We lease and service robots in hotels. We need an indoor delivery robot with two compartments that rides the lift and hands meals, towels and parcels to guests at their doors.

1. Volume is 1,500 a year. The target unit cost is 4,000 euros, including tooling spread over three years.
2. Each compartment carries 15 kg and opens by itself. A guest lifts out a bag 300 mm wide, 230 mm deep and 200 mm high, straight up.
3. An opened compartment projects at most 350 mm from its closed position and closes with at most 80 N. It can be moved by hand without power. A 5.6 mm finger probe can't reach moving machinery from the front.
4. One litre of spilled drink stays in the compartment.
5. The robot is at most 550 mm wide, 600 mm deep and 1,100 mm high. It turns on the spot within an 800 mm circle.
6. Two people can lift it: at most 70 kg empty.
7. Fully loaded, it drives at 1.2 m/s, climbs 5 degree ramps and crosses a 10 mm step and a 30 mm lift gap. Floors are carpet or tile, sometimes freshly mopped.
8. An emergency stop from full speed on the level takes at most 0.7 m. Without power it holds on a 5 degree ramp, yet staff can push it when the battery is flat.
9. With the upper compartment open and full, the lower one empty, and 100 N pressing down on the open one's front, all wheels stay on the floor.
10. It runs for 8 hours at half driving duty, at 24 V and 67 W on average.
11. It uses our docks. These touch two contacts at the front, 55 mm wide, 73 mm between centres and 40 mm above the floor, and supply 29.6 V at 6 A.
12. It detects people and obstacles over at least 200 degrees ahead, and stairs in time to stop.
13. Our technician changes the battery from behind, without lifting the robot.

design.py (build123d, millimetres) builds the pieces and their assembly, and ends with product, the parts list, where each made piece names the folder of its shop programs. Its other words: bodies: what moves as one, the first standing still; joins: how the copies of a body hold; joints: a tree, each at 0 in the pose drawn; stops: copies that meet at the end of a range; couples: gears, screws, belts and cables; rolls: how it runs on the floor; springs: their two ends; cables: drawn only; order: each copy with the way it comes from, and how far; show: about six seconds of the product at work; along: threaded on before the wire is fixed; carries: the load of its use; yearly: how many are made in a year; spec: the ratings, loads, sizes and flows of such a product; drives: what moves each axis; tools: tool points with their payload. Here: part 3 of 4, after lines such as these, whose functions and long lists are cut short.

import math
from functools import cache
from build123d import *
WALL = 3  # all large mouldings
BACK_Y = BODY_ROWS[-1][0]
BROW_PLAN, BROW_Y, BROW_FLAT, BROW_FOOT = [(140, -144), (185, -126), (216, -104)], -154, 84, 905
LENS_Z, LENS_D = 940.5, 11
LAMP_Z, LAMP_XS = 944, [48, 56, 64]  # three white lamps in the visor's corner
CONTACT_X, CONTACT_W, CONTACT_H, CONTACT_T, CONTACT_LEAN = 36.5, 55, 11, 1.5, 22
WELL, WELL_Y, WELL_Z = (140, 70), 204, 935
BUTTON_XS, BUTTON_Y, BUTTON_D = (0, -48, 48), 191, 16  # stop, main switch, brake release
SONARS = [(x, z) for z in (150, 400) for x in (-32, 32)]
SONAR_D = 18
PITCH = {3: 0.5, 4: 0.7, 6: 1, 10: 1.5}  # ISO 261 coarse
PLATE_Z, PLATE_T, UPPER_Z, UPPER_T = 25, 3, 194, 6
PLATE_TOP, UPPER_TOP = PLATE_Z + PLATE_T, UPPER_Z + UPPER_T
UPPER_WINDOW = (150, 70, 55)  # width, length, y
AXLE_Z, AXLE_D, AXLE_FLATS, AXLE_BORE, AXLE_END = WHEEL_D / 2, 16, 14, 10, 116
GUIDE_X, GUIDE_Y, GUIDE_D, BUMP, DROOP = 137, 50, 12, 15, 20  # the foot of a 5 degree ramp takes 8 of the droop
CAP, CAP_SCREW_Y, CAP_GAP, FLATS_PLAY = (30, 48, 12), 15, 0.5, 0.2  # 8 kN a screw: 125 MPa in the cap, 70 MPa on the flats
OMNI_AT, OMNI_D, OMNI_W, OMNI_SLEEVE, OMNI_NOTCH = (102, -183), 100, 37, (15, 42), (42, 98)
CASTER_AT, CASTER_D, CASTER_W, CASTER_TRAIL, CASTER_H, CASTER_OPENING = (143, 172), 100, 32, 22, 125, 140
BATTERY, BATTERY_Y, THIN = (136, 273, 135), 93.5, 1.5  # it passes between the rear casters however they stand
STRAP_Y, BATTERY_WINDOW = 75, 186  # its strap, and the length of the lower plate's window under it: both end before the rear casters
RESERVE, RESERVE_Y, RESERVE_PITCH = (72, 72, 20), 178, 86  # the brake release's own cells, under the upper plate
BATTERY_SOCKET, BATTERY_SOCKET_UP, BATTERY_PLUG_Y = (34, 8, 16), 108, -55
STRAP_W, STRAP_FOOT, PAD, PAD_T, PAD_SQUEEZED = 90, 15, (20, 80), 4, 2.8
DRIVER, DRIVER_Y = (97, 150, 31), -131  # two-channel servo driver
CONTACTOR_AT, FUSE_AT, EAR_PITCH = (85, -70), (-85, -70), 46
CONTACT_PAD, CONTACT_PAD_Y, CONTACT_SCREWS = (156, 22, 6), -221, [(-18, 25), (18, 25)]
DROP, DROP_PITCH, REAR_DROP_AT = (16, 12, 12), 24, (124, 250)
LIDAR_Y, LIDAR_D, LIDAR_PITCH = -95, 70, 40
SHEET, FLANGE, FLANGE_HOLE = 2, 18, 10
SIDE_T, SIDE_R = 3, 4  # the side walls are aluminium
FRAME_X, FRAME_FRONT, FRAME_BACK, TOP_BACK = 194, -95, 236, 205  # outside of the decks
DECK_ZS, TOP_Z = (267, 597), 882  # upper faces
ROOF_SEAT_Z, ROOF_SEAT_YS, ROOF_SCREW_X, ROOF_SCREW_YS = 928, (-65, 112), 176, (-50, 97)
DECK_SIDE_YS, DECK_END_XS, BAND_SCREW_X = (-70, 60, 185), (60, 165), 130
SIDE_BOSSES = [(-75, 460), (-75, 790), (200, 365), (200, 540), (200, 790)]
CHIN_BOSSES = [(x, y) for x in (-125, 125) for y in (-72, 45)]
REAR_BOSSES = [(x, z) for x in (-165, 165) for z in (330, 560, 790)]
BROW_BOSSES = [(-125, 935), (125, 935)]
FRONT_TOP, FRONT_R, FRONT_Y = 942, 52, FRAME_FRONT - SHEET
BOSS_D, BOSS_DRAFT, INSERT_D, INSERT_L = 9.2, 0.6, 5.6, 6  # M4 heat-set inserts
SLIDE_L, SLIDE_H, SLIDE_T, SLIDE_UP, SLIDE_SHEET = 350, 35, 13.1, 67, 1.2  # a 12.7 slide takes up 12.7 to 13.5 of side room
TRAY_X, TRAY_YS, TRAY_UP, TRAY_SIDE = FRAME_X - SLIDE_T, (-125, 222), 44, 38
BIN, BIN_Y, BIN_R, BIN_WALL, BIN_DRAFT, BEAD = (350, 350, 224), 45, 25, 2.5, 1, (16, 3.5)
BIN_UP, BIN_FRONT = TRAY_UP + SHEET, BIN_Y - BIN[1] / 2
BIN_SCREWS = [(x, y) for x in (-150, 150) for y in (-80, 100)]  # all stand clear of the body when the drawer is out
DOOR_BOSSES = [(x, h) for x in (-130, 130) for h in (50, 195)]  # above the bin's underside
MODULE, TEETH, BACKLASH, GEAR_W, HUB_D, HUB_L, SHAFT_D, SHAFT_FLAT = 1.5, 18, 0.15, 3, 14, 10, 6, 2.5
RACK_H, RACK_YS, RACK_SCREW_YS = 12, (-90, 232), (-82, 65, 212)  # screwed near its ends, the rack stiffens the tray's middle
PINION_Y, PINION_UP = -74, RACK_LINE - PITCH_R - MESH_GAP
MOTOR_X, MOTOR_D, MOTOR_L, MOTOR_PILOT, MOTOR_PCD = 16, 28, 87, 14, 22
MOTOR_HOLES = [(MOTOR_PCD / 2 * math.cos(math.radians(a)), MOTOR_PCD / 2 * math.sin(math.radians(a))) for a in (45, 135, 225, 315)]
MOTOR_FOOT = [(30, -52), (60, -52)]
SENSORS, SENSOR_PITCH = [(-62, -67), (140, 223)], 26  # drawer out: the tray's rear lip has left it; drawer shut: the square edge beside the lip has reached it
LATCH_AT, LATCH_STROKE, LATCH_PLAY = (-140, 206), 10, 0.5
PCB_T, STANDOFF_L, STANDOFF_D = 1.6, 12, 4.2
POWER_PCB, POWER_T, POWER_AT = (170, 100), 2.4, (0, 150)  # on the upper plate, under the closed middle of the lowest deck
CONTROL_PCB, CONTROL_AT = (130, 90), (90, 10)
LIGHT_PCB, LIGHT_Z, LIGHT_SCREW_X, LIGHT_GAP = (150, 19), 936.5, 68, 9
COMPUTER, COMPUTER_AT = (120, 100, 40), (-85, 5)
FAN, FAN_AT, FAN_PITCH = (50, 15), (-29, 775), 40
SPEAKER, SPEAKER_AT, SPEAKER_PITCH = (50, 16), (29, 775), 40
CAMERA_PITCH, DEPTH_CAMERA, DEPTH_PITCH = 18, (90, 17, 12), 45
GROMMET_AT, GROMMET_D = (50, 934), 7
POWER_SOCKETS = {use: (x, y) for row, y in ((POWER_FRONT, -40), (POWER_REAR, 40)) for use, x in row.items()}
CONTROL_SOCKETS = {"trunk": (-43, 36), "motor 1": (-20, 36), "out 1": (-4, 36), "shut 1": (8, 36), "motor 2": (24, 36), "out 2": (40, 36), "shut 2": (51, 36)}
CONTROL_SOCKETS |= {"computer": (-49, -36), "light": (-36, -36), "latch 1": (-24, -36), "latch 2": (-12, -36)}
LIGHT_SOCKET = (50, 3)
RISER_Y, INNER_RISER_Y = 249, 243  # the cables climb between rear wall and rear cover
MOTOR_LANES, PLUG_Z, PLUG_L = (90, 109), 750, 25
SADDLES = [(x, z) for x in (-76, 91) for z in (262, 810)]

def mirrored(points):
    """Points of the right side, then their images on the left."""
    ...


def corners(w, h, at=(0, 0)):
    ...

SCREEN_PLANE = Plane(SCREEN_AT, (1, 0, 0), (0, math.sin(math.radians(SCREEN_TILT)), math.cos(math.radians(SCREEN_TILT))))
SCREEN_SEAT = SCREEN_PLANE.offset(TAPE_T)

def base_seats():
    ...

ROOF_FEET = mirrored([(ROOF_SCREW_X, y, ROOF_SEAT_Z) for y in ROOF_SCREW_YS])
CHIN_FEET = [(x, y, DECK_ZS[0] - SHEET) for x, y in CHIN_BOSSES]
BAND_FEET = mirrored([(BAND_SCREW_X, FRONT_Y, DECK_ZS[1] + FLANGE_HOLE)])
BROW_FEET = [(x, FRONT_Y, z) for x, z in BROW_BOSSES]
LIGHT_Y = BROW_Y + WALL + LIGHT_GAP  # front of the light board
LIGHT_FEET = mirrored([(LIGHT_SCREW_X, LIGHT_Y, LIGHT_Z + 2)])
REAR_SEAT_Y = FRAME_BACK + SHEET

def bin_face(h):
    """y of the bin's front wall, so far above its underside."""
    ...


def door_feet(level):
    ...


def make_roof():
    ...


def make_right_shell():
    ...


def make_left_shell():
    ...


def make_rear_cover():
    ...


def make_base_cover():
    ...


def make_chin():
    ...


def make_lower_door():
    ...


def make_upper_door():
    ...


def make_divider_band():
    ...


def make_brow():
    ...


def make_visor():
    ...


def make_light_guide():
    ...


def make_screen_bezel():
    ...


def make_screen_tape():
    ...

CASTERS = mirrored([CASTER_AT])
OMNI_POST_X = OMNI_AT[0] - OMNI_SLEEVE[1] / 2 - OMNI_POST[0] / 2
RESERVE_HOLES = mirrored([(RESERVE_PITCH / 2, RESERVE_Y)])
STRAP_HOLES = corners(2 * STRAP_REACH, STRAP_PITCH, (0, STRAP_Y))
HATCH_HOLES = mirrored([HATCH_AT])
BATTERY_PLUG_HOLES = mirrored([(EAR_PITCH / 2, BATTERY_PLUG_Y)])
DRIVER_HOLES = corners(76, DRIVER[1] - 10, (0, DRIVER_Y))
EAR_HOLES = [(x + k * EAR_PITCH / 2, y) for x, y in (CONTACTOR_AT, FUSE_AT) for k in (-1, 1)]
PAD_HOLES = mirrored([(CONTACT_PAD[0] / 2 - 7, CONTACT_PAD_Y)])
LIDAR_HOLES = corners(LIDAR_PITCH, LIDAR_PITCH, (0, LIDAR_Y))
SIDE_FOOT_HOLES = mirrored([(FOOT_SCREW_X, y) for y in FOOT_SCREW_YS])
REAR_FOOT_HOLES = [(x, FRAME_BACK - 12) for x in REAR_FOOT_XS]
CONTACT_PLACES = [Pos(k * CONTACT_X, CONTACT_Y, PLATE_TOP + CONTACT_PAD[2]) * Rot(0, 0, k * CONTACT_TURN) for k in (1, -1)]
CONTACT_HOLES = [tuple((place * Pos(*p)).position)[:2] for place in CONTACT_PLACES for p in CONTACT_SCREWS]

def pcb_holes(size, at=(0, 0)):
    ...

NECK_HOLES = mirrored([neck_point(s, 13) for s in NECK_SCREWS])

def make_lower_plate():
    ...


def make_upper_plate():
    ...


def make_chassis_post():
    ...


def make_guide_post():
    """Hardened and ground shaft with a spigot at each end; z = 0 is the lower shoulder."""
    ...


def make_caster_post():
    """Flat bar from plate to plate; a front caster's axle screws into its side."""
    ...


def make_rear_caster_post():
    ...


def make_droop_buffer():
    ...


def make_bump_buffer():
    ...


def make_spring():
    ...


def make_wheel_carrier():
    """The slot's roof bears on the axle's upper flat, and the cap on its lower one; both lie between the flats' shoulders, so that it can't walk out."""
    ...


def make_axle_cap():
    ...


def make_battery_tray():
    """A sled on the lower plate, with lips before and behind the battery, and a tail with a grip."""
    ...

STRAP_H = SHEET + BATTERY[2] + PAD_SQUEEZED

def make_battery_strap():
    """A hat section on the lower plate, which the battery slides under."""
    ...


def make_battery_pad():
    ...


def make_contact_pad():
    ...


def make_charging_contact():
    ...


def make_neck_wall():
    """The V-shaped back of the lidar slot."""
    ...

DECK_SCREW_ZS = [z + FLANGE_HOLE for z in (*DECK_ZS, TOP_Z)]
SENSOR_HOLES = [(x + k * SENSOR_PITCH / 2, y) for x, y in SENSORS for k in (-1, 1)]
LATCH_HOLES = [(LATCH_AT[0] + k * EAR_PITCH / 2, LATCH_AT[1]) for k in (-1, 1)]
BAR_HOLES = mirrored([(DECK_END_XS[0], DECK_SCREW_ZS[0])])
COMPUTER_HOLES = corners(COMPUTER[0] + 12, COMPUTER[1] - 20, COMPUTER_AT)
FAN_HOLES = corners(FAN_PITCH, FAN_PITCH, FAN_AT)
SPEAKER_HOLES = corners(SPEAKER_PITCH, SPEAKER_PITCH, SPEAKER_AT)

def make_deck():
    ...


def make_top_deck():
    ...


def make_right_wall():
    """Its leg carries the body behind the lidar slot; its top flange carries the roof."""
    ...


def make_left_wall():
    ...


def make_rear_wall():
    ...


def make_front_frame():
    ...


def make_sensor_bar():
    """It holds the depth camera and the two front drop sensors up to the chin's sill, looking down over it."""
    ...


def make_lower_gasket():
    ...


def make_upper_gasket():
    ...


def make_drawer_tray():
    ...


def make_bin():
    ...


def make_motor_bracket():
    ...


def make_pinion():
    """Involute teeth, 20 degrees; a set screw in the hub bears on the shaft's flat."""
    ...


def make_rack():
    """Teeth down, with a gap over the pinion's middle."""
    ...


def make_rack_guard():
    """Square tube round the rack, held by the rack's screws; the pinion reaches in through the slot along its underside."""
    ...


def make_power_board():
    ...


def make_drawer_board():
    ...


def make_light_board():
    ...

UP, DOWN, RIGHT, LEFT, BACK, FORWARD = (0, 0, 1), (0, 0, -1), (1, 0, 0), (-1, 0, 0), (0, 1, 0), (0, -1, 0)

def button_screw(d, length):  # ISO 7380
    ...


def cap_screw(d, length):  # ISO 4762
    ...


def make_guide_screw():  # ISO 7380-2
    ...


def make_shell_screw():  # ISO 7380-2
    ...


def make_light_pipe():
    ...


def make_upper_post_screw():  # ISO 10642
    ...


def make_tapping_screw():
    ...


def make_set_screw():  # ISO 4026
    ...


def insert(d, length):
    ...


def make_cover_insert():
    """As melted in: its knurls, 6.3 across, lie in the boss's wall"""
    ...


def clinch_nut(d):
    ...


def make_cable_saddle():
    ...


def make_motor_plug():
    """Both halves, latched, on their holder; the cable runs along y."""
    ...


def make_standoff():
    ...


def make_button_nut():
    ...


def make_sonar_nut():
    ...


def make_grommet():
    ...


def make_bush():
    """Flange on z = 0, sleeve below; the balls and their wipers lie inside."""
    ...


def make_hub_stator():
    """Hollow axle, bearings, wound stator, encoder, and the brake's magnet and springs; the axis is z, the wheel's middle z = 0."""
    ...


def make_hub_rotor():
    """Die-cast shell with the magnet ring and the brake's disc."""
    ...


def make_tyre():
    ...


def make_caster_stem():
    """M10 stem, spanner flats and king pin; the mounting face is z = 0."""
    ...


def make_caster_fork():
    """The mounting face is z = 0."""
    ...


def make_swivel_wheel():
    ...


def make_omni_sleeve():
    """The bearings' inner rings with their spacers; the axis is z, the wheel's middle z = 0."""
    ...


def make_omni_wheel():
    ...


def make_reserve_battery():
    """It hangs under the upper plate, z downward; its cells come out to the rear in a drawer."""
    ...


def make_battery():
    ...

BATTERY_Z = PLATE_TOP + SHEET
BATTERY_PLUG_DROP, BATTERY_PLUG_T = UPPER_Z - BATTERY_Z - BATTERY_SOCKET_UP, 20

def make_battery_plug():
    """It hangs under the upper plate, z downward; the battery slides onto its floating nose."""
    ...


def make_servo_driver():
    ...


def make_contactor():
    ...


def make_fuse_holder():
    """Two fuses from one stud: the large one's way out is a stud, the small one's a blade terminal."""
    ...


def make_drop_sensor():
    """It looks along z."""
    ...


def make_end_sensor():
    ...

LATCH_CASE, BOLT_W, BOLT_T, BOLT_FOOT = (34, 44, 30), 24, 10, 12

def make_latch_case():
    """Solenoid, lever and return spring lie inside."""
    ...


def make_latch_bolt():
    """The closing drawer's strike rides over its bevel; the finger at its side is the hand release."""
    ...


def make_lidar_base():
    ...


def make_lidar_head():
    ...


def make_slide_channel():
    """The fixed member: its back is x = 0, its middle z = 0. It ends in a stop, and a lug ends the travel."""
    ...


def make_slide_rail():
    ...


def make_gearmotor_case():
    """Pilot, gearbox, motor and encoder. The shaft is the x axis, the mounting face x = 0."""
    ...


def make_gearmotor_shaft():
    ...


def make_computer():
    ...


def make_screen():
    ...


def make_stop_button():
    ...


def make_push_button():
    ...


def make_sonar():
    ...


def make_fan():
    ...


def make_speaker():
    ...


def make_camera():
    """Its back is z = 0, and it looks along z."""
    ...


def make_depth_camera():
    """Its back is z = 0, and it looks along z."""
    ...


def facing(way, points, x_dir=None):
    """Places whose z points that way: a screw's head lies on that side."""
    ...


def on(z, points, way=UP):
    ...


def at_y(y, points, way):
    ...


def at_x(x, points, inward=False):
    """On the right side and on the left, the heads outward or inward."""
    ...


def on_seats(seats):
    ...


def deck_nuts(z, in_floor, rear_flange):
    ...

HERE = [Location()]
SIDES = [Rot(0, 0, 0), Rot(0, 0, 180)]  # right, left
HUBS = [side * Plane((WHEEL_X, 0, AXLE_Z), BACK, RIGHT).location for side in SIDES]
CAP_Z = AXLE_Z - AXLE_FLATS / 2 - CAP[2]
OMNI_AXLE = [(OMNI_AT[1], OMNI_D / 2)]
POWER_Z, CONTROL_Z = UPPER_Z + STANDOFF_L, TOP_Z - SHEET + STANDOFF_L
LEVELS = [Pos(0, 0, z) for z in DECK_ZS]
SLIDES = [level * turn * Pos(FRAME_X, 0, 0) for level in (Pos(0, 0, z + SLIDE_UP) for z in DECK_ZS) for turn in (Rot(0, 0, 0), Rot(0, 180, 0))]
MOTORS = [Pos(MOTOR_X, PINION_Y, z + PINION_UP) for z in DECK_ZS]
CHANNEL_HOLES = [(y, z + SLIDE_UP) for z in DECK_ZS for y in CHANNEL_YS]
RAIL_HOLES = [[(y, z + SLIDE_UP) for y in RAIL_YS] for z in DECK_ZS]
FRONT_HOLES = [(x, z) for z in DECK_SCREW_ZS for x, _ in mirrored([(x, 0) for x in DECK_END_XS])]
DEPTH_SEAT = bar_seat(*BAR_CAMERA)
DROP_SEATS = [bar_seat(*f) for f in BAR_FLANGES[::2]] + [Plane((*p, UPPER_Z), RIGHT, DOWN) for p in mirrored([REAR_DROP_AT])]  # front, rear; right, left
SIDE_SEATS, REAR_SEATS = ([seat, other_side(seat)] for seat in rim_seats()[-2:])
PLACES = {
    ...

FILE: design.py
    "Axle cap": [side * Pos(GUIDE_X, 0, CAP_Z) for side in SIDES],
    "Cap screw": on(CAP_Z, mirrored([(GUIDE_X, -CAP_SCREW_Y), (GUIDE_X, CAP_SCREW_Y)]), DOWN),
    **dict.fromkeys(["Hub stator", "Hub rotor", "Tyre"], HUBS),
    "Caster post": [side * Pos(OMNI_POST_X, k * OMNI_AT[1], PLATE_TOP) for side, k in zip(SIDES, (1, -1))],
    **dict.fromkeys(["Caster sleeve", "Caster wheel"], at_x(OMNI_AT[0], OMNI_AXLE)),
    "Caster axle": at_x(OMNI_AT[0] + OMNI_SLEEVE[1] / 2, OMNI_AXLE),
    **dict.fromkeys(["Rear caster post", "Rear caster stem"], on(CASTER_H, CASTERS)),
    "Rear caster fork": [Pos(*p, CASTER_H) for p in CASTERS],
    "Rear caster wheel": facing(RIGHT, [(x, y + CASTER_TRAIL, CASTER_D / 2) for x, y in CASTERS]),
    "Caster screw": on(UPPER_TOP, CASTERS),
    "Plate nut": on(PLATE_Z, HATCH_HOLES + DRIVER_HOLES + EAR_HOLES + PAD_HOLES, DOWN),
    "Battery tray": [Pos(0, BATTERY_Y, PLATE_TOP)],
    "Hatch screw": on(BATTERY_Z, HATCH_HOLES),
    "Battery": [Pos(0, BATTERY_Y, BATTERY_Z)],
    "Battery strap": [Pos(0, STRAP_Y, PLATE_TOP) * Rot(0, 0, 90)],
    "Battery pad": [Pos(0, STRAP_Y, PLATE_TOP + STRAP_H - PAD_T) * Rot(0, 0, 90)],
    "Strap screw": on(PLATE_TOP + THIN, STRAP_HOLES),
    "Strap nut": on(PLATE_Z, STRAP_HOLES, DOWN),
    "Battery plug": facing(DOWN, [(0, BATTERY_PLUG_Y, UPPER_Z)], RIGHT),
    "Battery plug screw": on(UPPER_Z - 3, BATTERY_PLUG_HOLES, DOWN),
    "Reserve battery": facing(DOWN, [(0, RESERVE_Y, UPPER_Z)], RIGHT),
    "Reserve screw": on(UPPER_Z - 3, RESERVE_HOLES, DOWN),
    "Servo driver": [Pos(0, DRIVER_Y, PLATE_TOP)],
    "Contactor": [Pos(*CONTACTOR_AT, PLATE_TOP)],
    "Fuse holder": [Pos(*FUSE_AT, PLATE_TOP)],
    "Gear screw": on(PLATE_TOP + 3, DRIVER_HOLES + EAR_HOLES),
    "Drop sensor": [seat.location for seat in DROP_SEATS],
    "Drop sensor screw": [seat.location * Pos(k * DROP_PITCH / 2, 0, 3) for seat in DROP_SEATS for k in (-1, 1)],
    "Contact pad": [Pos(0, 0, PLATE_TOP)],
    "Pad screw": on(PLATE_TOP + CONTACT_PAD[2], PAD_HOLES),
    "Contact insert": on(PLATE_TOP + CONTACT_PAD[2], CONTACT_HOLES),
    "Charging contact": CONTACT_PLACES,
    "Contact screw": on(PLATE_TOP + CONTACT_PAD[2] + CONTACT_T, CONTACT_HOLES),
    "Power standoff": on(UPPER_Z, pcb_holes(POWER_PCB, POWER_AT)),
    "Power board": [Pos(*POWER_AT, POWER_Z)],
    "Power board screw": on(POWER_Z + POWER_T, pcb_holes(POWER_PCB, POWER_AT)),
    **dict.fromkeys(["Lidar base", "Lidar head"], [Pos(0, LIDAR_Y, UPPER_TOP)]),
    "Lidar screw": on(UPPER_Z, LIDAR_HOLES, DOWN),
    "Neck screw": on(UPPER_TOP + THIN, NECK_HOLES),
    "Foot screw": on(UPPER_TOP + SIDE_T, SIDE_FOOT_HOLES) + on(UPPER_TOP + SHEET, REAR_FOOT_HOLES),
    "Deck nut": [place for z in DECK_ZS for place in deck_nuts(z, MOTOR_FOOT + LATCH_HOLES, True)],
    "Sensor nut": [place for z in DECK_ZS for place in on(z - SHEET, SENSOR_HOLES, DOWN)],
    "Top deck nut": deck_nuts(TOP_Z, COMPUTER_HOLES, False),
    "Tray nut": [place for z in DECK_ZS for place in on(z + TRAY_UP, BIN_SCREWS, DOWN)],
    "Rear wall nut": at_y(FRAME_BACK, REAR_BOSSES, FORWARD),
    "Fan and speaker nut": at_y(FRAME_BACK, FAN_HOLES + SPEAKER_HOLES, FORWARD),
    "Cable saddle": at_y(REAR_SEAT_Y, SADDLES, BACK),
    "Motor plug": at_y(REAR_SEAT_Y, [(x, PLUG_Z + PLUG_L / 2) for x in MOTOR_LANES], BACK),
    "Deck": LEVELS,
    "Top deck": [Pos(0, 0, TOP_Z)],
    "Wall screw": at_x(FRAME_X + SIDE_T, [(y, z) for z in DECK_SCREW_ZS for y in DECK_SIDE_YS]),
    "Rear wall screw": at_y(FRAME_BACK + SHEET, FRONT_HOLES[:8], BACK),
    "Front frame screw": at_y(FRONT_Y, [p for p in FRONT_HOLES if p not in BAR_HOLES], FORWARD),
    **dict.fromkeys(["Lower gasket", "Upper gasket"], at_y(FRONT_Y, [(0, 0)], FORWARD)),
    **dict.fromkeys(["Slide channel", "Slide rail"], SLIDES),
    "Channel nut": at_x(FRAME_X + SIDE_T, CHANNEL_HOLES),
    "Channel screw": at_x(FRAME_X - SLIDE_SHEET, CHANNEL_HOLES, inward=True),
    "Rail nut": [place for points in RAIL_HOLES for place in at_x(TRAY_X - SHEET, points, inward=True)],
    "Rail screw": [place for points in RAIL_HOLES for place in at_x(TRAY_X + SLIDE_SHEET, points)],
    **dict.fromkeys(["Motor bracket", "Drawer tray", "Rack", "Rack guard"], LEVELS),
    **dict.fromkeys(["Gearmotor case", "Gearmotor shaft"], MOTORS),
    "Motor screw": facing(LEFT, [(MOTOR_X - SHEET, PINION_Y + y, deck + PINION_UP + z) for deck in DECK_ZS for y, z in MOTOR_HOLES]),
    "Bracket screw": [place for z in DECK_ZS for place in on(z + SHEET, MOTOR_FOOT)],
    "Pinion": facing(RIGHT, [(-GEAR_W / 2, PINION_Y, z + PINION_UP) for z in DECK_ZS], UP),
    "Set screw": facing(UP, [((GEAR_W + HUB_L) / 2, PINION_Y, z + PINION_UP + SHAFT_FLAT + 4) for z in DECK_ZS]),
    "Rack screw": [place for z in DECK_ZS for place in on(z + BIN_UP, [(0, y) for y in RACK_SCREW_YS])],
    "End sensor": [Pos(*p, z) for z in DECK_ZS for p in SENSORS],
    "End sensor screw": [place for z in DECK_ZS for place in on(z + 3, SENSOR_HOLES)],
    **dict.fromkeys(["Latch case", "Latch bolt"], [Pos(*LATCH_AT, z) for z in DECK_ZS]),
    "Latch screw": [place for z in DECK_ZS for place in on(z + 3, LATCH_HOLES)],
    "Bin": [Pos(0, 0, z + BIN_UP) for z in DECK_ZS],
    "Bin screw": [place for z in DECK_ZS for place in on(z + BIN_UP + BIN_WALL, BIN_SCREWS)],
    "Door insert": facing(BACK, door_feet(0) + door_feet(1)),
    "Door screw": facing(BACK, [(x, bin_face(h - 2) + BIN_WALL, z + BIN_UP + h) for z in DECK_ZS for x, h in DOOR_BOSSES]),
    "Computer": [Pos(*COMPUTER_AT, TOP_Z)],
    "Computer screw": on(TOP_Z + 3, COMPUTER_HOLES),
    "Control standoff": on(TOP_Z - SHEET, pcb_holes(CONTROL_PCB, CONTROL_AT)),

    "Drawer board": [Pos(*CONTROL_AT, CONTROL_Z)],
    "Drawer board screw": on(CONTROL_Z + PCB_T, pcb_holes(CONTROL_PCB, CONTROL_AT)),
    "Fan": at_y(REAR_SEAT_Y, [FAN_AT], BACK),
    "Fan screw": at_y(REAR_SEAT_Y + FAN[1], FAN_HOLES, BACK),
    "Speaker": at_y(REAR_SEAT_Y, [SPEAKER_AT], BACK),
    "Speaker screw": at_y(REAR_SEAT_Y + 3, SPEAKER_HOLES, BACK),
    "Camera": at_y(FRONT_Y, [(0, LENS_Z)], FORWARD),
    "Camera screw": at_y(FRAME_FRONT, mirrored([(CAMERA_PITCH / 2, LENS_Z + 5)]), BACK),
    "Sensor bar": HERE,
    "Sensor bar screw": at_y(FRONT_Y - SHEET, BAR_HOLES, FORWARD),
    "Depth camera": [DEPTH_SEAT.location],
    "Depth camera screw": [DEPTH_SEAT.location * Pos(k * DEPTH_PITCH / 2, 0, -SHEET) * Rot(180, 0, 0) for k in (-1, 1)],
    "Light board": at_y(LIGHT_Y + PCB_T, [(0, LIGHT_Z)], FORWARD),
    "Light board screw": at_y(LIGHT_Y + PCB_T, [p[::2] for p in LIGHT_FEET], BACK),
    "Light pipe": at_y(BROW_Y - WALL, [(x, LAMP_Z) for x in LAMP_XS], FORWARD),
    "Brow insert": facing(BACK, BROW_FEET),
    "Brow screw": at_y(FRAME_FRONT, BROW_BOSSES, BACK),
    "Band insert": facing(BACK, BAND_FEET),
    "Band screw": at_y(FRAME_FRONT + SHEET, [p[::2] for p in BAND_FEET], BACK),
    "Shell insert": at_x(FRAME_X + SIDE_T, SIDE_BOSSES, inward=True),
    "Shell screw": at_x(FRAME_X, SIDE_BOSSES, inward=True),
    "Chin insert": facing(UP, CHIN_FEET),
    "Chin screw": on(DECK_ZS[0], CHIN_BOSSES),
    "Roof insert": facing(DOWN, ROOF_FEET),
    "Roof screw": on(ROOF_SEAT_Z - SIDE_T, [p[:2] for p in ROOF_FEET], DOWN),
    "Rear cover screw": at_y(REAR_SEAT_Y + WALL, REAR_BOSSES, BACK),
    "Hem screw": on_seats(base_seats() + SIDE_SEATS + REAR_SEATS),
    "Screen tape": [SCREEN_PLANE.location],
    **dict.fromkeys(["Screen", "Screen bezel"], [SCREEN_SEAT.location]),
    "Stop button": [Pos(BUTTON_XS[0], BUTTON_Y, WELL_Z)],
    "Main switch": [Pos(BUTTON_XS[1], BUTTON_Y, WELL_Z)],
    "Release button": [Pos(BUTTON_XS[2], BUTTON_Y, WELL_Z)],
    "Button nut": [Pos(x, BUTTON_Y, WELL_Z - WALL - 3) for x in BUTTON_XS],
    "Sonar": at_y(BACK_Y, SONARS, BACK),
    "Sonar nut": at_y(BACK_Y - WALL, SONARS, FORWARD),
    "Grommet": at_y(FRONT_Y, [GROMMET_AT], BACK),
}


def copies(name, shape):
    return [place * shape for place in PLACES[name]]


if __name__ == "__main__":
    m4_insert = make_cover_insert()
    assembly = Compound(children=[
        *copies("Lower plate", make_lower_plate()),  # Lower plate
        *copies("Upper plate", make_upper_plate()),  # Upper plate
        *copies("Neck wall", make_neck_wall()),  # Neck wall
        *copies("Right wall", make_right_wall()),  # Right wall
        *copies("Left wall", make_left_wall()),  # Left wall
        *copies("Rear wall", make_rear_wall()),  # Rear wall
        *copies("Front frame", make_front_frame()),  # Front frame
        *copies("Base cover", make_base_cover()),  # Base cover
        *copies("Chin", make_chin()),  # Chin
        *copies("Right shell", make_right_shell()),  # Right shell
        *copies("Left shell", make_left_shell()),  # Left shell
        *copies("Roof", make_roof()),  # Roof
        *copies("Rear cover", make_rear_cover()),  # Rear cover
        *copies("Divider band", make_divider_band()),  # Divider band
        *copies("Brow", make_brow()),  # Brow
        *copies("Visor", make_visor()),  # Visor
        *copies("Light guide", make_light_guide()),  # Light guide
        *copies("Lower door", make_lower_door()),  # Lower door
        *copies("Upper door", make_upper_door()),  # Upper door
        *copies("Chassis post", make_chassis_post()),  # Chassis post
        *copies("Guide post", make_guide_post()),  # Guide post
        *copies("Lower post screw", button_screw(6, 16)),  # Lower post screw
        *copies("Upper post screw", make_upper_post_screw()),  # Upper post screw
        *copies("Guide screw", make_guide_screw()),  # Guide screw
        *copies("Droop buffer", make_droop_buffer()),  # Droop buffer
        *copies("Bump buffer", make_bump_buffer()),  # Bump buffer
        *copies("Spring", make_spring()),  # Spring
        *copies("Wheel carrier", make_wheel_carrier()),  # Wheel carrier
        *copies("Upper bush", make_bush()),  # Upper bush
        *copies("Lower bush", make_bush()),  # Lower bush
        *copies("Upper bush screw", cap_screw(4, 10)),  # Upper bush screw
        *copies("Lower bush screw", cap_screw(4, 10)),  # Lower bush screw
        *copies("Axle cap", make_axle_cap()),  # Axle cap
        *copies("Cap screw", cap_screw(6, 25)),  # Cap screw
        *copies("Hub stator", make_hub_stator()),  # Hub stator
        *copies("Hub rotor", make_hub_rotor()),  # Hub rotor
        *copies("Tyre", make_tyre()),  # Tyre
        *copies("Caster post", make_caster_post()),  # Caster post
        *copies("Caster screw", button_screw(10, 25)),  # Caster screw
        *copies("Caster sleeve", make_omni_sleeve()),  # Caster sleeve
        *copies("Caster wheel", make_omni_wheel()),  # Caster wheel
        *copies("Caster axle", button_screw(10, 60)),  # Caster axle
        *copies("Rear caster post", make_rear_caster_post()),  # Rear caster post
        *copies("Rear caster stem", make_caster_stem()),  # Rear caster stem
        *copies("Rear caster fork", make_caster_fork()),  # Rear caster fork
        *copies("Rear caster wheel", make_swivel_wheel()),  # Rear caster wheel
        *copies("Plate nut", clinch_nut(4)),  # Plate nut
        *copies("Battery tray", make_battery_tray()),  # Battery tray
        *copies("Hatch screw", button_screw(4, 8)),  # Hatch screw
        *copies("Battery", make_battery()),  # Battery
        *copies("Battery strap", make_battery_strap()),  # Battery strap
        *copies("Battery pad", make_battery_pad()),  # Battery pad
        *copies("Strap screw", button_screw(4, 8)),  # Strap screw
        *copies("Strap nut", clinch_nut(4)),  # Strap nut
        *copies("Battery plug", make_battery_plug()),  # Battery plug
        *copies("Battery plug screw", button_screw(4, 8)),  # Battery plug screw
        *copies("Reserve battery", make_reserve_battery()),  # Reserve battery
        *copies("Reserve screw", button_screw(4, 8)),  # Reserve screw
        *copies("Servo driver", make_servo_driver()),  # Servo driver
        *copies("Contactor", make_contactor()),  # Contactor
        *copies("Fuse holder", make_fuse_holder()),  # Fuse holder
        *copies("Gear screw", button_screw(4, 8)),  # Gear screw
        *copies("Drop sensor", make_drop_sensor()),  # Drop sensor
        *copies("Drop sensor screw", button_screw(3, 6)),  # Drop sensor screw
        *copies("Contact pad", make_contact_pad()),  # Contact pad
        *copies("Pad screw", button_screw(4, 12)),  # Pad screw
        *copies("Contact insert", insert(3, 4)),  # Contact insert
        *copies("Charging contact", make_charging_contact()),  # Charging contact
        *copies("Contact screw", button_screw(3, 6)),  # Contact screw
        *copies("Power standoff", make_standoff()),  # Power standoff
        *copies("Power board", make_power_board()),  # Power board
        *copies("Power board screw", button_screw(3, 6)),  # Power board screw
        *copies("Lidar base", make_lidar_base()),  # Lidar base
        *copies("Lidar head", make_lidar_head()),  # Lidar head
        *copies("Lidar screw", button_screw(3, 12)),  # Lidar screw
        *copies("Neck screw", button_screw(4, 8)),  # Neck screw
        *copies("Foot screw", button_screw(6, 10)),  # Foot screw
        *copies("Deck nut", clinch_nut(4)),  # Deck nut
        *copies("Sensor nut", clinch_nut(3)),  # Sensor nut
        *copies("Top deck nut", clinch_nut(4)),  # Top deck nut
        *copies("Tray nut", clinch_nut(4)),  # Tray nut
        *copies("Rear wall nut", clinch_nut(4)),  # Rear wall nut
        *copies("Fan and speaker nut", clinch_nut(3)),  # Fan and speaker nut
        *copies("Cable saddle", make_cable_saddle()),  # Cable saddle
        *copies("Motor plug", make_motor_plug()),  # Motor plug
        *copies("Deck", make_deck()),  # Deck
        *copies("Top deck", make_top_deck()),  # Top deck
        *copies("Wall screw", button_screw(4, 8)),  # Wall screw
        *copies("Rear wall screw", button_screw(4, 6)),  # Rear wall screw
        *copies("Front frame screw", button_screw(4, 6)),  # Front frame screw
        *copies("Lower gasket", make_lower_gasket()),  # Lower gasket
        *copies("Upper gasket", make_upper_gasket()),  # Upper gasket
        *copies("Slide channel", make_slide_channel()),  # Slide channel
        *copies("Slide rail", make_slide_rail()),  # Slide rail
        *copies("Channel screw", button_screw(4, 8)),  # Channel screw
        *copies("Channel nut", clinch_nut(4)),  # Channel nut
        *copies("Rail screw", button_screw(4, 6)),  # Rail screw
        *copies("Rail nut", clinch_nut(4)),  # Rail nut
        *copies("Motor bracket", make_motor_bracket()),  # Motor bracket
        *copies("Drawer tray", make_drawer_tray()),  # Drawer tray
        *copies("Rack", make_rack()),  # Rack
        *copies("Rack guard", make_rack_guard()),  # Rack guard
        *copies("Gearmotor case", make_gearmotor_case()),  # Gearmotor case
        *copies("Gearmotor shaft", make_gearmotor_shaft()),  # Gearmotor shaft
        *copies("Motor screw", button_screw(3, 6)),  # Motor screw
        *copies("Bracket screw", button_screw(4, 6)),  # Bracket screw
        *copies("Pinion", make_pinion()),  # Pinion
        *copies("Set screw", make_set_screw()),  # Set screw
        *copies("Rack screw", button_screw(3, 8)),  # Rack screw
        *copies("End sensor", make_end_sensor()),  # End sensor
        *copies("End sensor screw", button_screw(3, 8)),  # End sensor screw
        *copies("Latch case", make_latch_case()),  # Latch case
        *copies("Latch bolt", make_latch_bolt()),  # Latch bolt
        *copies("Latch screw", button_screw(4, 8)),  # Latch screw
        *copies("Bin", make_bin()),  # Bin
        *copies("Bin screw", button_screw(4, 8)),  # Bin screw
        *copies("Door insert", m4_insert),  # Door insert
        *copies("Door screw", button_screw(4, 8)),  # Door screw
        *copies("Computer", make_computer()),  # Computer
        *copies("Computer screw", button_screw(4, 8)),  # Computer screw
        *copies("Control standoff", make_standoff()),  # Control standoff
        *copies("Drawer board", make_drawer_board()),  # Drawer board
        *copies("Drawer board screw", button_screw(3, 6)),  # Drawer board screw
        *copies("Fan", make_fan()),  # Fan
        *copies("Fan screw", cap_screw(3, 20)),  # Fan screw
        *copies("Speaker", make_speaker()),  # Speaker
        *copies("Speaker screw", button_screw(3, 8)),  # Speaker screw
        *copies("Camera", make_camera()),  # Camera
        *copies("Camera screw", button_screw(3, 8)),  # Camera screw
        *copies("Sensor bar", make_sensor_bar()),  # Sensor bar
        *copies("Sensor bar screw", button_screw(4, 8)),  # Sensor bar screw
        *copies("Depth camera", make_depth_camera()),  # Depth camera
        *copies("Depth camera screw", button_screw(3, 6)),  # Depth camera screw
        *copies("Light board", make_light_board()),  # Light board
        *copies("Light board screw", make_tapping_screw()),  # Light board screw
        *copies("Light pipe", make_light_pipe()),  # Light pipe
        *copies("Brow insert", m4_insert),  # Brow insert
        *copies("Brow screw", button_screw(4, 8)),  # Brow screw
        *copies("Band insert", m4_insert),  # Band insert
        *copies("Band screw", button_screw(4, 10)),  # Band screw
        *copies("Shell insert", m4_insert),  # Shell insert
        *copies("Shell screw", make_shell_screw()),  # Shell screw
        *copies("Chin insert", m4_insert),  # Chin insert
        *copies("Chin screw", button_screw(4, 8)),  # Chin screw
        *copies("Roof insert", m4_insert),  # Roof insert
        *copies("Roof screw", button_screw(4, 8)),  # Roof screw
        *copies("Rear cover screw", button_screw(4, 8)),  # Rear cover screw
        *copies("Hem screw", button_screw(3, 8)),  # Hem screw
        *copies("Screen tape", make_screen_tape()),  # Screen tape
        *copies("Screen", make_screen()),  # Screen
        *copies("Screen bezel", make_screen_bezel()),  # Screen bezel
        *copies("Stop button", make_stop_button()),  # Stop button
        *copies("Main switch", make_push_button()),  # Main switch
        *copies("Release button", make_push_button()),  # Release button
        *copies("Button nut", make_button_nut()),  # Button nut
        *copies("Sonar", make_sonar()),  # Sonar
        *copies("Sonar nut", make_sonar_nut()),  # Sonar nut
        *copies("Grommet", make_grommet()),  # Grommet
    ])


# ================================================================ the product
def every(name, part=None, of=2):
    """The names of a piece's copies: all, or one part of them (a side, a level)."""
    names = [f"{name}-{k + 1}" for k in range(len(PLACES[name]))]
    share = len(names) // of
    return names if part is None else names[part * share : (part + 1) * share]


def made(name, material, finish):
    return {name: {"folder": name.lower().replace(" ", "_"), "material": material, "finish": finish}}


def bought(name, sold_as, grams, finish, material, threads=()):
    return {name: {"bought": sold_as, "grams": grams, "finish": finish, "material": material, **({"threads": list(threads)} if threads else {})}}


def thread(d, start, end, male=False, pitch=None):
    return {"male": male, "d": d, "pitch": pitch or PITCH[d], "from": list(start), "to": list(end)}


def put(names, way, travel):
    return {"put": names if isinstance(names, list) else every(names), "from": list(way), "travel": travel}


def driven_in(names, travel=25, brought=()):
    """Screws and inserts go in along their own axes: a step for each direction. brought: the further way out, for those inside."""
    steps = {}
    for copy in names if isinstance(names, list) else every(names):
        name, _, k = copy.rpartition("-")
        steps.setdefault(tuple(round(v, 4) for v in Plane(PLACES[name][int(k) - 1]).z_dir), []).append(copy)
    if brought:
        return [{"put": group, "path": [[v * travel for v in way], *brought]} for way, group in steps.items()]
    return [put(group, way, travel) for way, group in steps.items()]


def group(name, steps, way, travel):
    """Built aside, then put in."""
    return [{"group": name, "steps": steps}, put(["@" + name], way, travel)]


def first(*names):
    return {"put": list(names)}


def joined(names, other, how):
    return [[name, other, how] for name in names]


def cable(d, finish, *way, start="frame"):
    """A cable from corner to corner, each turned on a radius of more than three diameters."""
    p = [Vector(corner) for corner in way]
    ways = [(b - a).normalized() for a, b in zip(p, p[1:])]
    marks = [(p[0], ways[0])]
    for corner, before, after in zip(p[1:], ways, ways[1:]):
        back = max(3.4 * d * math.tan(math.radians(before.get_angle(after)) / 2), 1.5 * d)
        marks += [(corner - before * back, before), (corner + after * back, after)]
    marks.append((p[-1], ways[-1]))
    moving = 3 if start != "frame" else 0  # the lead is tied to the carrier past its first bend
    return {"d": d, "finish": finish + " rubber", "through": [[start if k < moving else "frame", [round(v, 1) for v in at], [round(v, 3) for v in to]] for k, (at, to) in enumerate(marks)]}


def pair(*way):
    """A red and a black lead, side by side."""
    return [cable(1.4, colour, *((x + dx, y, z) for x, y, z in way)) for dx, colour in ((-0.8, "red"), (0.8, "black"))]


def power(socket, z=None, dx=0):
    """A socket of the power board, or a point above it."""
    x, y = POWER_SOCKETS[socket]
    return POWER_AT[0] + x + dx, POWER_AT[1] + y, z or POWER_Z + POWER_T


def control(socket, z=None):
    x, y = CONTROL_SOCKETS[socket]
    return CONTROL_AT[0] + x, CONTROL_AT[1] + y, z or CONTROL_Z + PCB_T


OVERHEAD, OVER_BOARD, UNDER_DECK = UPPER_Z - 10, UPPER_TOP + 36, DECK_ZS[0] - 7  # the runs over the battery, the power board and the chin
PORT_Y, PORT_Z = COMPUTER_AT[1] + COMPUTER[1] / 2 + 3, TOP_Z + 10
PLUG_BACK, PLUG_FOOT = BATTERY_PLUG_Y + BATTERY_PLUG_T / 2, UPPER_Z - BATTERY_PLUG_DROP - 12
DRIVER_TOP, FUSE_TOP, CONTACTOR_TOP = PLATE_TOP + DRIVER[2] + 9, PLATE_TOP + 28, PLATE_TOP + 50


def to_power(socket, y, z=OVERHEAD, dx=0):
    """Back from that y under the upper plate, up through its window, and down onto the board."""
    x, window = power(socket, dx=dx)[0], UPPER_WINDOW[2]
    return (x, y, z), (x, window, z), (x, window, OVER_BOARD), power(socket, OVER_BOARD, dx), power(socket, dx=dx)


def from_power(socket, z=OVER_BOARD):
    return power(socket), power(socket, z)


def to_control(x, z, socket, y=RISER_Y):
    """Up the riser at x from that height, and over the top deck."""
    return (x, y, z), (x, y, TOP_Z - 4), (x, 160, TOP_Z + 40), control(socket, TOP_Z + 40), control(socket)


def to_computer(x, z):
    return (x, RISER_Y, z), (x, RISER_Y, PORT_Z), (x, PORT_Y, PORT_Z)


def on_seat(seat, *points):
    return [tuple(seat.from_local_coords(p)) for p in points]


def drawer_cables(level):
    deck, n, lane = DECK_ZS[level], level + 1, MOTOR_LANES[level]
    z, motor_x, (out, shut) = deck + 26, MOTOR_X + MOTOR_L - 6, SENSORS
    latch = (LATCH_AT[0] + LATCH_CASE[0] / 2, LATCH_AT[1] - 12, deck + 15)
    return [
        cable(4, "black", (motor_x, PINION_Y + 16, deck + PINION_UP), (motor_x, 0, deck + PINION_UP), (lane, 130, z), (lane, RISER_Y, z), (lane, RISER_Y, PLUG_Z)),
        cable(4, "black", *to_control(lane, PLUG_Z + PLUG_L, f"motor {n}")),
        cable(2.5, "grey", (out[0], out[1] + 8.5, z), (out[0], -20, z), (lane + 7, 160, z), *to_control(lane + 7, z, f"out {n}")),
        cable(2.5, "grey", (shut[0] - 8.5, shut[1], z + 6), (lane + 12, shut[1], z + 6), *to_control(lane + 12, z + 6, f"shut {n}")),
        cable(2.5, "blue", latch, (lane + 10, *latch[1:]), (lane + 10, 220, z), *to_control(lane + 10, z, f"latch {n}", INNER_RISER_Y)),
    ]


def side_cables(hand):
    """To one side's hub motor, its brake, and its two drop sensors."""
    i = HANDS.index(hand)
    k, carrier, reach = (1, -1)[i], f"{hand} carrier", DROP[0] / 2
    front, rear = (f"{end} drop {hand}" for end in ("front", "rear"))
    return [
        cable(6, "black", (k * AXLE_END, 1.7, AXLE_Z), (k * 91, 1.7, AXLE_Z), (k * 91, 5, 140), (k * 105, -50, 168), (k * 90, DRIVER_Y + 3, 168), (k * 37, DRIVER_Y + 3, 150), (k * 37, DRIVER_Y + 3, DRIVER_TOP), start=carrier),
        cable(3, "blue", (k * AXLE_END, -3.2, AXLE_Z), (k * 103, -3.2, AXLE_Z), (k * 103, -3.2, 130), (k * 108, 35, 150), (k * 100, 15, 177), *to_power(f"brake {hand}", 10, 177), start=carrier),
        cable(2.5, "grey", *on_seat(DROP_SEATS[i], (-k * reach, 0, 8), (-k * 27, 0, 8)), (k * 74, -130, 272), (k * 104, -108, UNDER_DECK), (k * 104, -60, UNDER_DECK), (power(front)[0], 60, UNDER_DECK), *from_power(front, UNDER_DECK)[::-1]),
        cable(2.5, "grey", *on_seat(DROP_SEATS[i + 2], (-k * reach, 0, 8), (-k * 34, 0, 8)), (k * 90, RISER_Y, UPPER_TOP + 20), (k * 80, 215, UPPER_TOP + 22), *from_power(rear, UPPER_TOP + 24)[::-1]),
    ]


def sonar_cable(n):
    (x, z), socket = SONARS[n - 1], f"sonar {n}"
    over = OVER_BOARD + (4 if z > UPPER_Z else -6)
    return cable(2.5, "grey", (x, BACK_Y - 15, z), (x, 242, z), (x, 242, over), *from_power(socket, over)[::-1])


HANDS, FLOORS = ("right", "left"), ("lower", "upper")
# Rails:
#   battery, 25.6 V 30 Ah, through its plug to the fuse holder; drawn out, it is parted from everything
#     40 A fuse: through the contactor to the servo driver (6 mm2, 36 A peak)
#     10 A fuse: to the power board (1.5 mm2)
#   dock, 29.6 V 6 A: charging contacts, a diode on the power board, battery; it charges with the main switch off too. A divider tells the drawer board that it is docked.
#   24 V 4 A, through a 5 A fuse and the main switch: the converters, and through a 2 A fuse each the stop circuit and the trunk
#   12 V 3 A from the power board: computer, which feeds screen, lidar, cameras, fan and speaker
#   5 V from the power board: sonars, drop sensors
#   24 V by the trunk to the drawer board and its end sensors; that makes 5 V for the light board, and 3.3 V for its controller and the encoders
#   reserve, 24 V 1.4 Ah: through a diode to the release button only
# Hub motors: phases, Hall sensors and encoder in one lead each to the servo driver (18 A peak). The controller keeps to 1.2 m/s forward, 0.2 m/s in reverse, and 0.5 m/s2. Stopped at a step, it backs off 0.3 m for a run-up.
# The stop button's first contact feeds the contactor, through a switch that the drawer board enables; its second feeds drawer motors and latches.
#   The drawer board senses it, and enables the drives again only after a reset on the screen.
# The brakes are shut by springs. They have a switch of their own behind the contactor's, which the drawer board closes only once the servo driver reports that it holds:
#   24 V 0.4 A each for 0.3 s, then pulsed at half. The robot parks on them with the driver alive. Stop button, main switch, a fuse or a flat battery shuts them.
#   They stop 91 kg from 1.2 m/s in 0.5 m with all casters down. On the rated slope of 5 degrees the tyres need a friction of 0.3 to hold it, and 0.35 to climb.
# While the release button is held, the brakes are open and the robot can be pushed. It is fed from before the main switch, or by the reserve (90 minutes)
#   if the battery is flat, tripped or out, or a fuse has blown. A diode keeps the contactor off.
# Power, with the converters' losses: 41 W parked, 93 W driving on carpet, 67 W at half duty. The usable 691 Wh give 10.3 hours of that, or 7.4 of driving.
# Front drop sensors: their spots lie 0.7 m ahead of the front casters and outside the body's width. Rear ones: 0.1 m behind the reversing casters.
# The depth camera sees the floor from 0.2 m before the nose, and anything 0.1 m high up to the nose.
# Drawer gearmotors with encoders: a DRV8871 each on the drawer board (24 V, limited to 0.5 A, which is 70 N); a stalled drawer is run back.
#   Without power an open drawer moves by hand. Latches (24 V 0.35 A, a switch each on the drawer board) keep the shut ones locked. End sensors go to its inputs,
#   and a drawer that leaves its place unbidden raises an alarm.
# Servo driver, battery gauge, sonars and drop sensors share a CAN bus that the trunk brings to the drawer board, and that passes on to the computer.
#   It is terminated on the power board and on the drawer board.
cables = [
    cable(5, "red", (-BATTERY_SOCKET[0] / 2, BATTERY_PLUG_Y, 140), (FUSE_AT[0], FUSE_AT[1] + 15, 140), (FUSE_AT[0], FUSE_AT[1] + 15, FUSE_TOP)),
    cable(5, "red", (FUSE_AT[0], FUSE_AT[1] - 15, FUSE_TOP), (FUSE_AT[0], FUSE_AT[1] - 15, 150), (CONTACTOR_AT[0] + 9, CONTACTOR_AT[1], 150), (CONTACTOR_AT[0] + 9, CONTACTOR_AT[1], CONTACTOR_TOP)),
    cable(5, "red", (CONTACTOR_AT[0] - 9, CONTACTOR_AT[1], CONTACTOR_TOP), (CONTACTOR_AT[0] - 9, CONTACTOR_AT[1], 102), (12, DRIVER_Y + 49, 102), (12, DRIVER_Y + 49, DRIVER_TOP)),
    cable(5, "black", (-12, BATTERY_PLUG_Y - 5, PLUG_FOOT), (-12, BATTERY_PLUG_Y - 5, 108), (-12, DRIVER_Y + 49, 90), (-12, DRIVER_Y + 49, DRIVER_TOP)),
    cable(3, "red", (FUSE_AT[0] - 11, FUSE_AT[1] - 15, FUSE_TOP), (FUSE_AT[0] - 11, FUSE_AT[1] - 15, OVERHEAD), *to_power("battery", -20, dx=-2)),
    cable(3, "black", (-13, PLUG_BACK, 174), (-13, -20, 174), *to_power("battery", 15, 174, 2)),
    cable(3, "grey", *to_power("gauge", PLUG_BACK, 174)),
    *(cable(2, colour, *to_power("reserve", RESERVE_Y - RESERVE[1] / 2, 180, dx)) for dx, colour in ((-1.25, "red"), (1.25, "black"))),
    *(cable(3, colour, (k * CONTACT_X, -218, PLATE_TOP + CONTACT_PAD[2] + CONTACT_T), (k * CONTACT_X, -218, OVERHEAD), *to_power("charge", -150, dx=2 * k)) for k, colour in ((-1, "red"), (1, "black"))),
    *side_cables("right"),
    *side_cables("left"),
    cable(3, "grey", (CONTACTOR_AT[0], CONTACTOR_AT[1] + 22, PLATE_TOP + 29), (CONTACTOR_AT[0], -35, PLATE_TOP + 29), (CONTACTOR_AT[0], -44, 115), (75, -52, 179), *to_power("coil", -52, 179)),
    cable(3.5, "grey", (10, DRIVER_Y - 50, DRIVER_TOP), (10, DRIVER_Y - 50, OVERHEAD - 6), *to_power("driver", -130, OVERHEAD - 6)),
    *(sonar_cable(n + 1) for n in range(len(SONARS))),
    cable(4, "black", (0, LIDAR_Y, UPPER_TOP - 6), (0, LIDAR_Y, 177), (-76, -30, 171), *to_computer(-76, 171)),
    cable(4, "yellow", *from_power("12 V"), *to_computer(-66, OVER_BOARD)),
    cable(6, "black", *from_power("trunk"), *to_control(80, OVER_BOARD, "trunk")),
    cable(4, "red", *from_power("stop", OVER_BOARD + 4), (62, RISER_Y, OVER_BOARD + 4), (62, RISER_Y, TOP_Z - 20), (22, 225, WELL_Z - 22), (22, BUTTON_Y, WELL_Z - 22), (BUTTON_XS[0] + 7.5, BUTTON_Y, WELL_Z - 22)),
    cable(4, "red", *from_power("main"), (70, RISER_Y, OVER_BOARD), (70, RISER_Y, TOP_Z - 40), (BUTTON_XS[1], 232, WELL_Z - 20), (BUTTON_XS[1], BUTTON_Y + 7.5, WELL_Z - 20)),
    cable(2.5, "green", *from_power("release", OVER_BOARD - 6), (66, INNER_RISER_Y, OVER_BOARD - 6), (66, INNER_RISER_Y, TOP_Z - 10), (BUTTON_XS[2], 225, WELL_Z - 20), (BUTTON_XS[2], BUTTON_Y + 7.5, WELL_Z - 20)),
    *drawer_cables(0),
    *drawer_cables(1),
    cable(3.5, "black", *on_seat(DEPTH_SEAT, (-DEPTH_CAMERA[0] / 2, 0, 6), (-60, 0, 6)), (-62, -128, 276), (-92, -108, UNDER_DECK + 3), (-92, -80, UNDER_DECK), (-86, 150, UNDER_DECK), (-86, 205, OVER_BOARD), *to_computer(-86, OVER_BOARD)),
    cable(3.5, "blue", (0, FRONT_Y, LENS_Z - 4), (0, -76, LENS_Z - 4), (-60, -70, TOP_Z + 18), (-60, COMPUTER_AT[1] - COMPUTER[1] / 2 - 3, TOP_Z + 18)),
    cable(3.5, "grey", (-42, COMPUTER_AT[1] - COMPUTER[1] / 2 - 3, TOP_Z + 18), (-42, -62, TOP_Z + 18), (10, -55, TOP_Z + 38), control("computer", TOP_Z + 38), control("computer")),
    *pair((LIGHT_SOCKET[0], LIGHT_Y + PCB_T, LIGHT_Z + LIGHT_SOCKET[1]), (GROMMET_AT[0], -120, GROMMET_AT[1]), (GROMMET_AT[0], -70, GROMMET_AT[1]), control("light", GROMMET_AT[1]), control("light")),
    cable(4, "black", *on_seat(SCREEN_SEAT, (-30, 10, -13), (-30, 32, -13)), (-36, 112, TOP_Z + 20), (-36, PORT_Y, TOP_Z + 20)),
    *pair((FAN_AT[0], RISER_Y - 3, FAN_AT[1] + FAN[0] / 2), (FAN_AT[0], RISER_Y - 3, PORT_Z - 2), (FAN_AT[0], 160, PORT_Z - 2), (-54, 100, PORT_Z - 2), (-54, PORT_Y, PORT_Z - 2)),
    *pair((SPEAKER_AT[0], RISER_Y - 3, SPEAKER_AT[1] + 23), (SPEAKER_AT[0], RISER_Y - 3, 825), (-20, RISER_Y - 3, 860), (-20, RISER_Y - 3, PORT_Z - 2), (-20, 155, PORT_Z - 2), (-45, 95, PORT_Z - 2), (-45, PORT_Y, PORT_Z - 2)),
]

DARK, GREY, LIGHT, BLACK = "#3e3f43 plastic", "#7d7a7b plastic", "#c6c3c1 plastic", "#141416 plastic"
HUB_MOTOR = "6.5 inch brushless hub servo motor 24 V 160 W with bearings, lip seal, Hall sensors, 1400-line encoder and spring-applied brake 8 N m, 24 V 10 W, which stays open at half voltage"
OMNI = "double omni wheel 100 x 37, polyurethane rollers, 50 kg, two ball bearings, 10 mm bore"
CASTER = "swivel caster 100 x 32, polyurethane tread, 90 kg, ball races, M10 stem"
SLIDE = "three-member ball-bearing drawer slide 350 x 35 x 12.7, 300 travel, 45 kg a pair, with plain fixing holes and access holes"
GEARMOTOR = "planetary gear motor 28 mm, 24 V 10 W, 51:1, 60 rpm, 0.7 N m, back-drivable, with Hall encoder"
LATCH = "solenoid bolt lock 24 V 8 W, stroke 10, spring return, holds 500 N, with hand release"
LIDAR = "2D lidar on its brushless scan motor, 5 V 2.5 W, 25 m, 10 Hz"
BUSH = "flanged linear ball bushing LMH12UU, 12 x 21 x 30, sealed"
COVER_INSERT = "knurled brass heat-set insert M4 x 6, for a 5.6 hole"
# Screws in metal and in inserts carry a locking patch; caster stems and set screws are set with thread locker.
FASTENERS = {
    "ISO7380 M6x16": ["Lower post screw"],
    "ISO10642 M6x16": ["Upper post screw"],
    "ISO7380 M6x10": ["Foot screw"],
    "ISO7380 M10x25": ["Caster screw"],
    "ISO7380 M10x60": ["Caster axle"],
    "ISO4762 M6x25": ["Cap screw"],
    "ISO4762 M4x10": ["Upper bush screw", "Lower bush screw"],
    "ISO7380 M4x6": ["Rear wall screw", "Bracket screw", "Front frame screw", "Rail screw"],
    "ISO7380 M4x8": ["Wall screw", "Channel screw", "Strap screw", "Reserve screw", "Battery plug screw", "Latch screw", "Computer screw", "Hatch screw", "Gear screw", "Neck screw", "Door screw", "Sensor bar screw", "Brow screw", "Chin screw", "Roof screw", "Rear cover screw"],
    "ISO7380 M4x10": ["Band screw"],
    "ISO7380 M4x12": ["Pad screw"],
    "ISO7380 M3x6": ["Drop sensor screw", "Depth camera screw", "Contact screw", "Power board screw", "Motor screw", "Drawer board screw"],
    "ISO7380 M3x8": ["Hem screw", "End sensor screw", "Speaker screw", "Camera screw", "Rack screw"],
    "ISO7380 M3x12": ["Lidar screw"],
    "CLINCH M4": ["Plate nut", "Strap nut", "Deck nut", "Top deck nut", "Tray nut", "Rear wall nut", "Channel nut", "Rail nut"],
    "CLINCH M3": ["Sensor nut", "Fan and speaker nut"],
    "ISO4762 M3x20": ["Fan screw"],
    "ISO4026 M3x4": ["Set screw"],
    "TAPPING 2.9x9.5": ["Light board screw"],
    "INSERT M3x4": ["Contact insert"],
    "STANDOFF M3x12": ["Power standoff", "Control standoff"],
}
pieces = {
    **made("Roof", "ABS", GREY),
    **made("Right shell", "ABS", LIGHT),
    **made("Left shell", "ABS", LIGHT),
    **{k: v for name in ("Rear cover", "Base cover", "Chin", "Lower door", "Upper door") for k, v in made(name, "ABS", DARK).items()},
    **made("Divider band", "PC", BLACK),
    **made("Brow", "ABS", "#232428 plastic"),
    **made("Visor", "PC", "#08090c plastic"),
    **made("Light guide", "PC", "#3f8cff plastic"),
    **made("Screen bezel", "acrylic", BLACK),
    **made("Bin", "ABS", "#d9d9d6 plastic"),
    **made("Lower plate", "mild steel S235", "black paint"),
    **made("Upper plate", "mild steel S235", "zinc steel"),
    **{k: v for name in ("Right wall", "Left wall") for k, v in made(name, "aluminium 5052-H32", "aluminium").items()},
    **{k: v for name in ("Rear wall", "Deck", "Top deck", "Drawer tray", "Motor bracket", "Battery tray", "Battery strap") for k, v in made(name, "galvanised steel DX51D", "zinc steel").items()},
    **made("Neck wall", "steel DC01", "black paint"),
    **made("Sensor bar", "steel DC01", "black paint"),
    **made("Front frame", "aluminium 5052-H32", "black paint"),
    **{k: v for name in ("Chassis post", "Caster post", "Rear caster post", "Wheel carrier") for k, v in made(name, "aluminium 6061-T6", "aluminium").items()},
    **made("Guide post", "hardened shaft steel", "steel"),
    **made("Axle cap", "mild steel S235", "zinc steel"),
    **made("Rack guard", "aluminium 6063-T6", "aluminium"),
    **made("Spring", "spring steel", "blackened steel"),
    **made("Droop buffer", "rubber NR", "black rubber"),
    **made("Bump buffer", "rubber NR", "black rubber"),
    **{k: v for name in ("Battery pad", "Lower gasket", "Upper gasket", "Screen tape") for k, v in made(name, "foam", "black foam").items()},
    **made("Contact pad", "ABS", BLACK),
    **made("Charging contact", "brass C260", "nickel"),
    **made("Pinion", "brass C360", "brass"),
    **made("Rack", "steel C45", "blackened steel"),
    **{k: v for name in ("Power board", "Drawer board", "Light board") for k, v in made(name, "FR4", "green").items()},
    **bought("Hub stator", HUB_MOTOR, 2050, "steel", "steel"),
    **bought("Hub rotor", HUB_MOTOR, 1500, "#26272a paint", "aluminium"),
    **bought("Tyre", HUB_MOTOR, 400, "black rubber", "TPU"),
    **bought("Caster sleeve", OMNI, 40, "steel", "steel"),
    **bought("Caster wheel", OMNI, 300, "black rubber", "TPU"),
    **bought("Rear caster stem", CASTER, 100, "zinc steel", "steel", [thread(10, (0, 0, 0), (0, 0, 15), True)]),
    **bought("Rear caster fork", CASTER, 230, "zinc steel", "steel"),
    **bought("Rear caster wheel", CASTER, 220, "#55565a rubber", "TPU"),
    **bought("Upper bush", BUSH, 70, "steel", "steel"),
    **bought("Lower bush", BUSH, 70, "steel", "steel"),
    **bought("Guide screw", "flanged button head screw M6 x 16 to ISO 7380-2", 5, "zinc steel", "steel", [thread(6, (0, 0, 0), (0, 0, -16), True)]),
    **bought("Shell screw", "flanged button head screw M4 x 8 to ISO 7380-2", 1.5, "zinc steel", "steel", [thread(4, (0, 0, 0), (0, 0, -8), True)]),

    **bought("Bin screw", "button head sealing screw M4 x 8, with a captive silicone ring under its head", 1.3, "stainless steel", "stainless steel", [thread(4, (0, 0, 0), (0, 0, -8), True)]),
    **{k: v for name in ("Door", "Brow", "Band", "Shell", "Chin", "Roof") for k, v in bought(f"{name} insert", COVER_INSERT, 0.7, "brass", "brass", [thread(4, (0, 0, 0), (0, 0, -INSERT_L))]).items()},
    **bought("Slide channel", SLIDE, 180, "zinc steel", "steel"),
    **bought("Slide rail", SLIDE, 290, "zinc steel", "steel"),
    **bought("Gearmotor case", GEARMOTOR, 210, "steel", "steel", [thread(3, (0, y, z), (6, y, z)) for y, z in MOTOR_HOLES]),
    **bought("Gearmotor shaft", GEARMOTOR, 7, "steel", "steel"),
    **bought("Latch case", LATCH, 110, "zinc steel", "steel"),
    **bought("Latch bolt", LATCH, 45, "zinc steel", "zinc"),
    **bought("Lidar base", LIDAR, 120, BLACK, "PC", [thread(3, (*p, 0), (*p, 7)) for p in corners(LIDAR_PITCH, LIDAR_PITCH)]),
    **bought("Lidar head", LIDAR, 60, BLACK, "PC"),
    **bought("Battery", "LiFePO4 battery pack 24 V 30 Ah with protection board (BMS), thermistor, charge gauge on CAN, and a slide-on socket", 7100, "#1f5fbf plastic", "PVC"),
    **bought("Reserve battery", "backup battery pack 24 V 1.4 Ah, eight primary CR123A in a drawer, with PTC fuse and leads", 190, BLACK, "ABS"),
    **bought("Battery plug", "floating slide-on battery connector, 2 poles 50 A and 3 signal poles", 70, BLACK, "PA6"),
    **bought("Servo driver", "two-channel brushless servo driver 24 V, 15 A rated and 30 A peak a channel, CAN", 450, "#2b2c30 paint", "aluminium"),
    **bought("Contactor", "DC contactor 50 A, coil 24 V 2 W", 130, BLACK, "PA6"),
    **bought("Fuse holder", "two-way fuse holder with MIDI fuse 40 A and blade fuse 10 A, 32 V", 50, BLACK, "PA6"),
    **bought("Drop sensor", "time-of-flight drop sensor 5 V 0.3 W, range 2 m, 100 Hz, CAN", 6, BLACK, "ABS"),
    **bought("End sensor", "inductive proximity sensor 24 V 0.2 W, NPN open collector, range 5 mm", 25, "#d9a514 plastic", "PBT"),
    **bought("Sonar", "ultrasonic sensor M18, 5 V 0.1 W, CAN", 9, BLACK, "ABS", [thread(SONAR_D, (0, 0, 0), (0, 0, -10), True, 1)]),
    **bought("Sonar nut", "panel nut M18 x 1", 2, BLACK, "PA6", [thread(SONAR_D, (0, 0, 0), (0, 0, 4), pitch=1)]),
    **bought("Grommet", "rubber grommet 4 x 7 x 2", 0.3, "black rubber", "rubber"),
    **bought("Computer", "embedded computer 12 V 20 W with fan, inertial sensor, unterminated CAN port, Wi-Fi and 4G", 620, "#33353a paint", "aluminium"),
    **bought("Screen", "8 inch touch screen 12 V 4 W, module 184 x 114, cover glass 200 x 130", 310, "#8fcdf0 plastic", "glass"),
    **bought("Light pipe", "light pipe 3 x 13", 0.1, "white plastic", "PC"),
    **bought("Camera", "USB camera module 5 V 1 W, wide lens", 25, "#44464b plastic", "ABS", [thread(3, (x, y, 0), (x, y, 7)) for x, y in mirrored([(CAMERA_PITCH / 2, 5)])]),
    **bought("Depth camera", "infrared depth camera 5 V 2 W, USB", 40, "#141416 paint", "aluminium", [thread(3, (x, 0, 0), (x, 0, 6)) for x, _ in mirrored([(DEPTH_PITCH / 2, 0)])]),
    **bought("Fan", "fan 50 x 15, 12 V 1 W", 22, BLACK, "PBT"),
    **bought("Speaker", "loudspeaker 50 mm, 4 ohm 3 W", 45, BLACK, "steel"),
    **bought("Stop button", "emergency stop switch 16 mm, latching, two NC contacts 24 V 3 A, IP65 with panel seal", 25, "red plastic", "PA6", [thread(BUTTON_D, (0, 0, 0), (0, 0, -12), True, 1)]),
    **bought("Main switch", "latching push button switch 16 mm, 24 V 5 A, IP65 with panel seal", 14, "stainless steel", "stainless steel", [thread(BUTTON_D, (0, 0, 0), (0, 0, -12), True, 1)]),
    **bought("Release button", "push button switch 16 mm, 24 V 3 A, IP65 with panel seal", 12, "stainless steel", "stainless steel", [thread(BUTTON_D, (0, 0, 0), (0, 0, -12), True, 1)]),
    **bought("Cable saddle", "self-adhesive cable saddle 64 x 14", 4, "white plastic", "PA6"),
    **bought("Motor plug", "plug and socket connector, 6 poles, 3 mm pitch, 5 A, on a self-adhesive holder", 4, BLACK, "PA6"),
    **bought("Button nut", "panel nut M16 x 1", 3, "nickel", "brass", [thread(BUTTON_D, (0, 0, 0), (0, 0, 3), pitch=1)]),
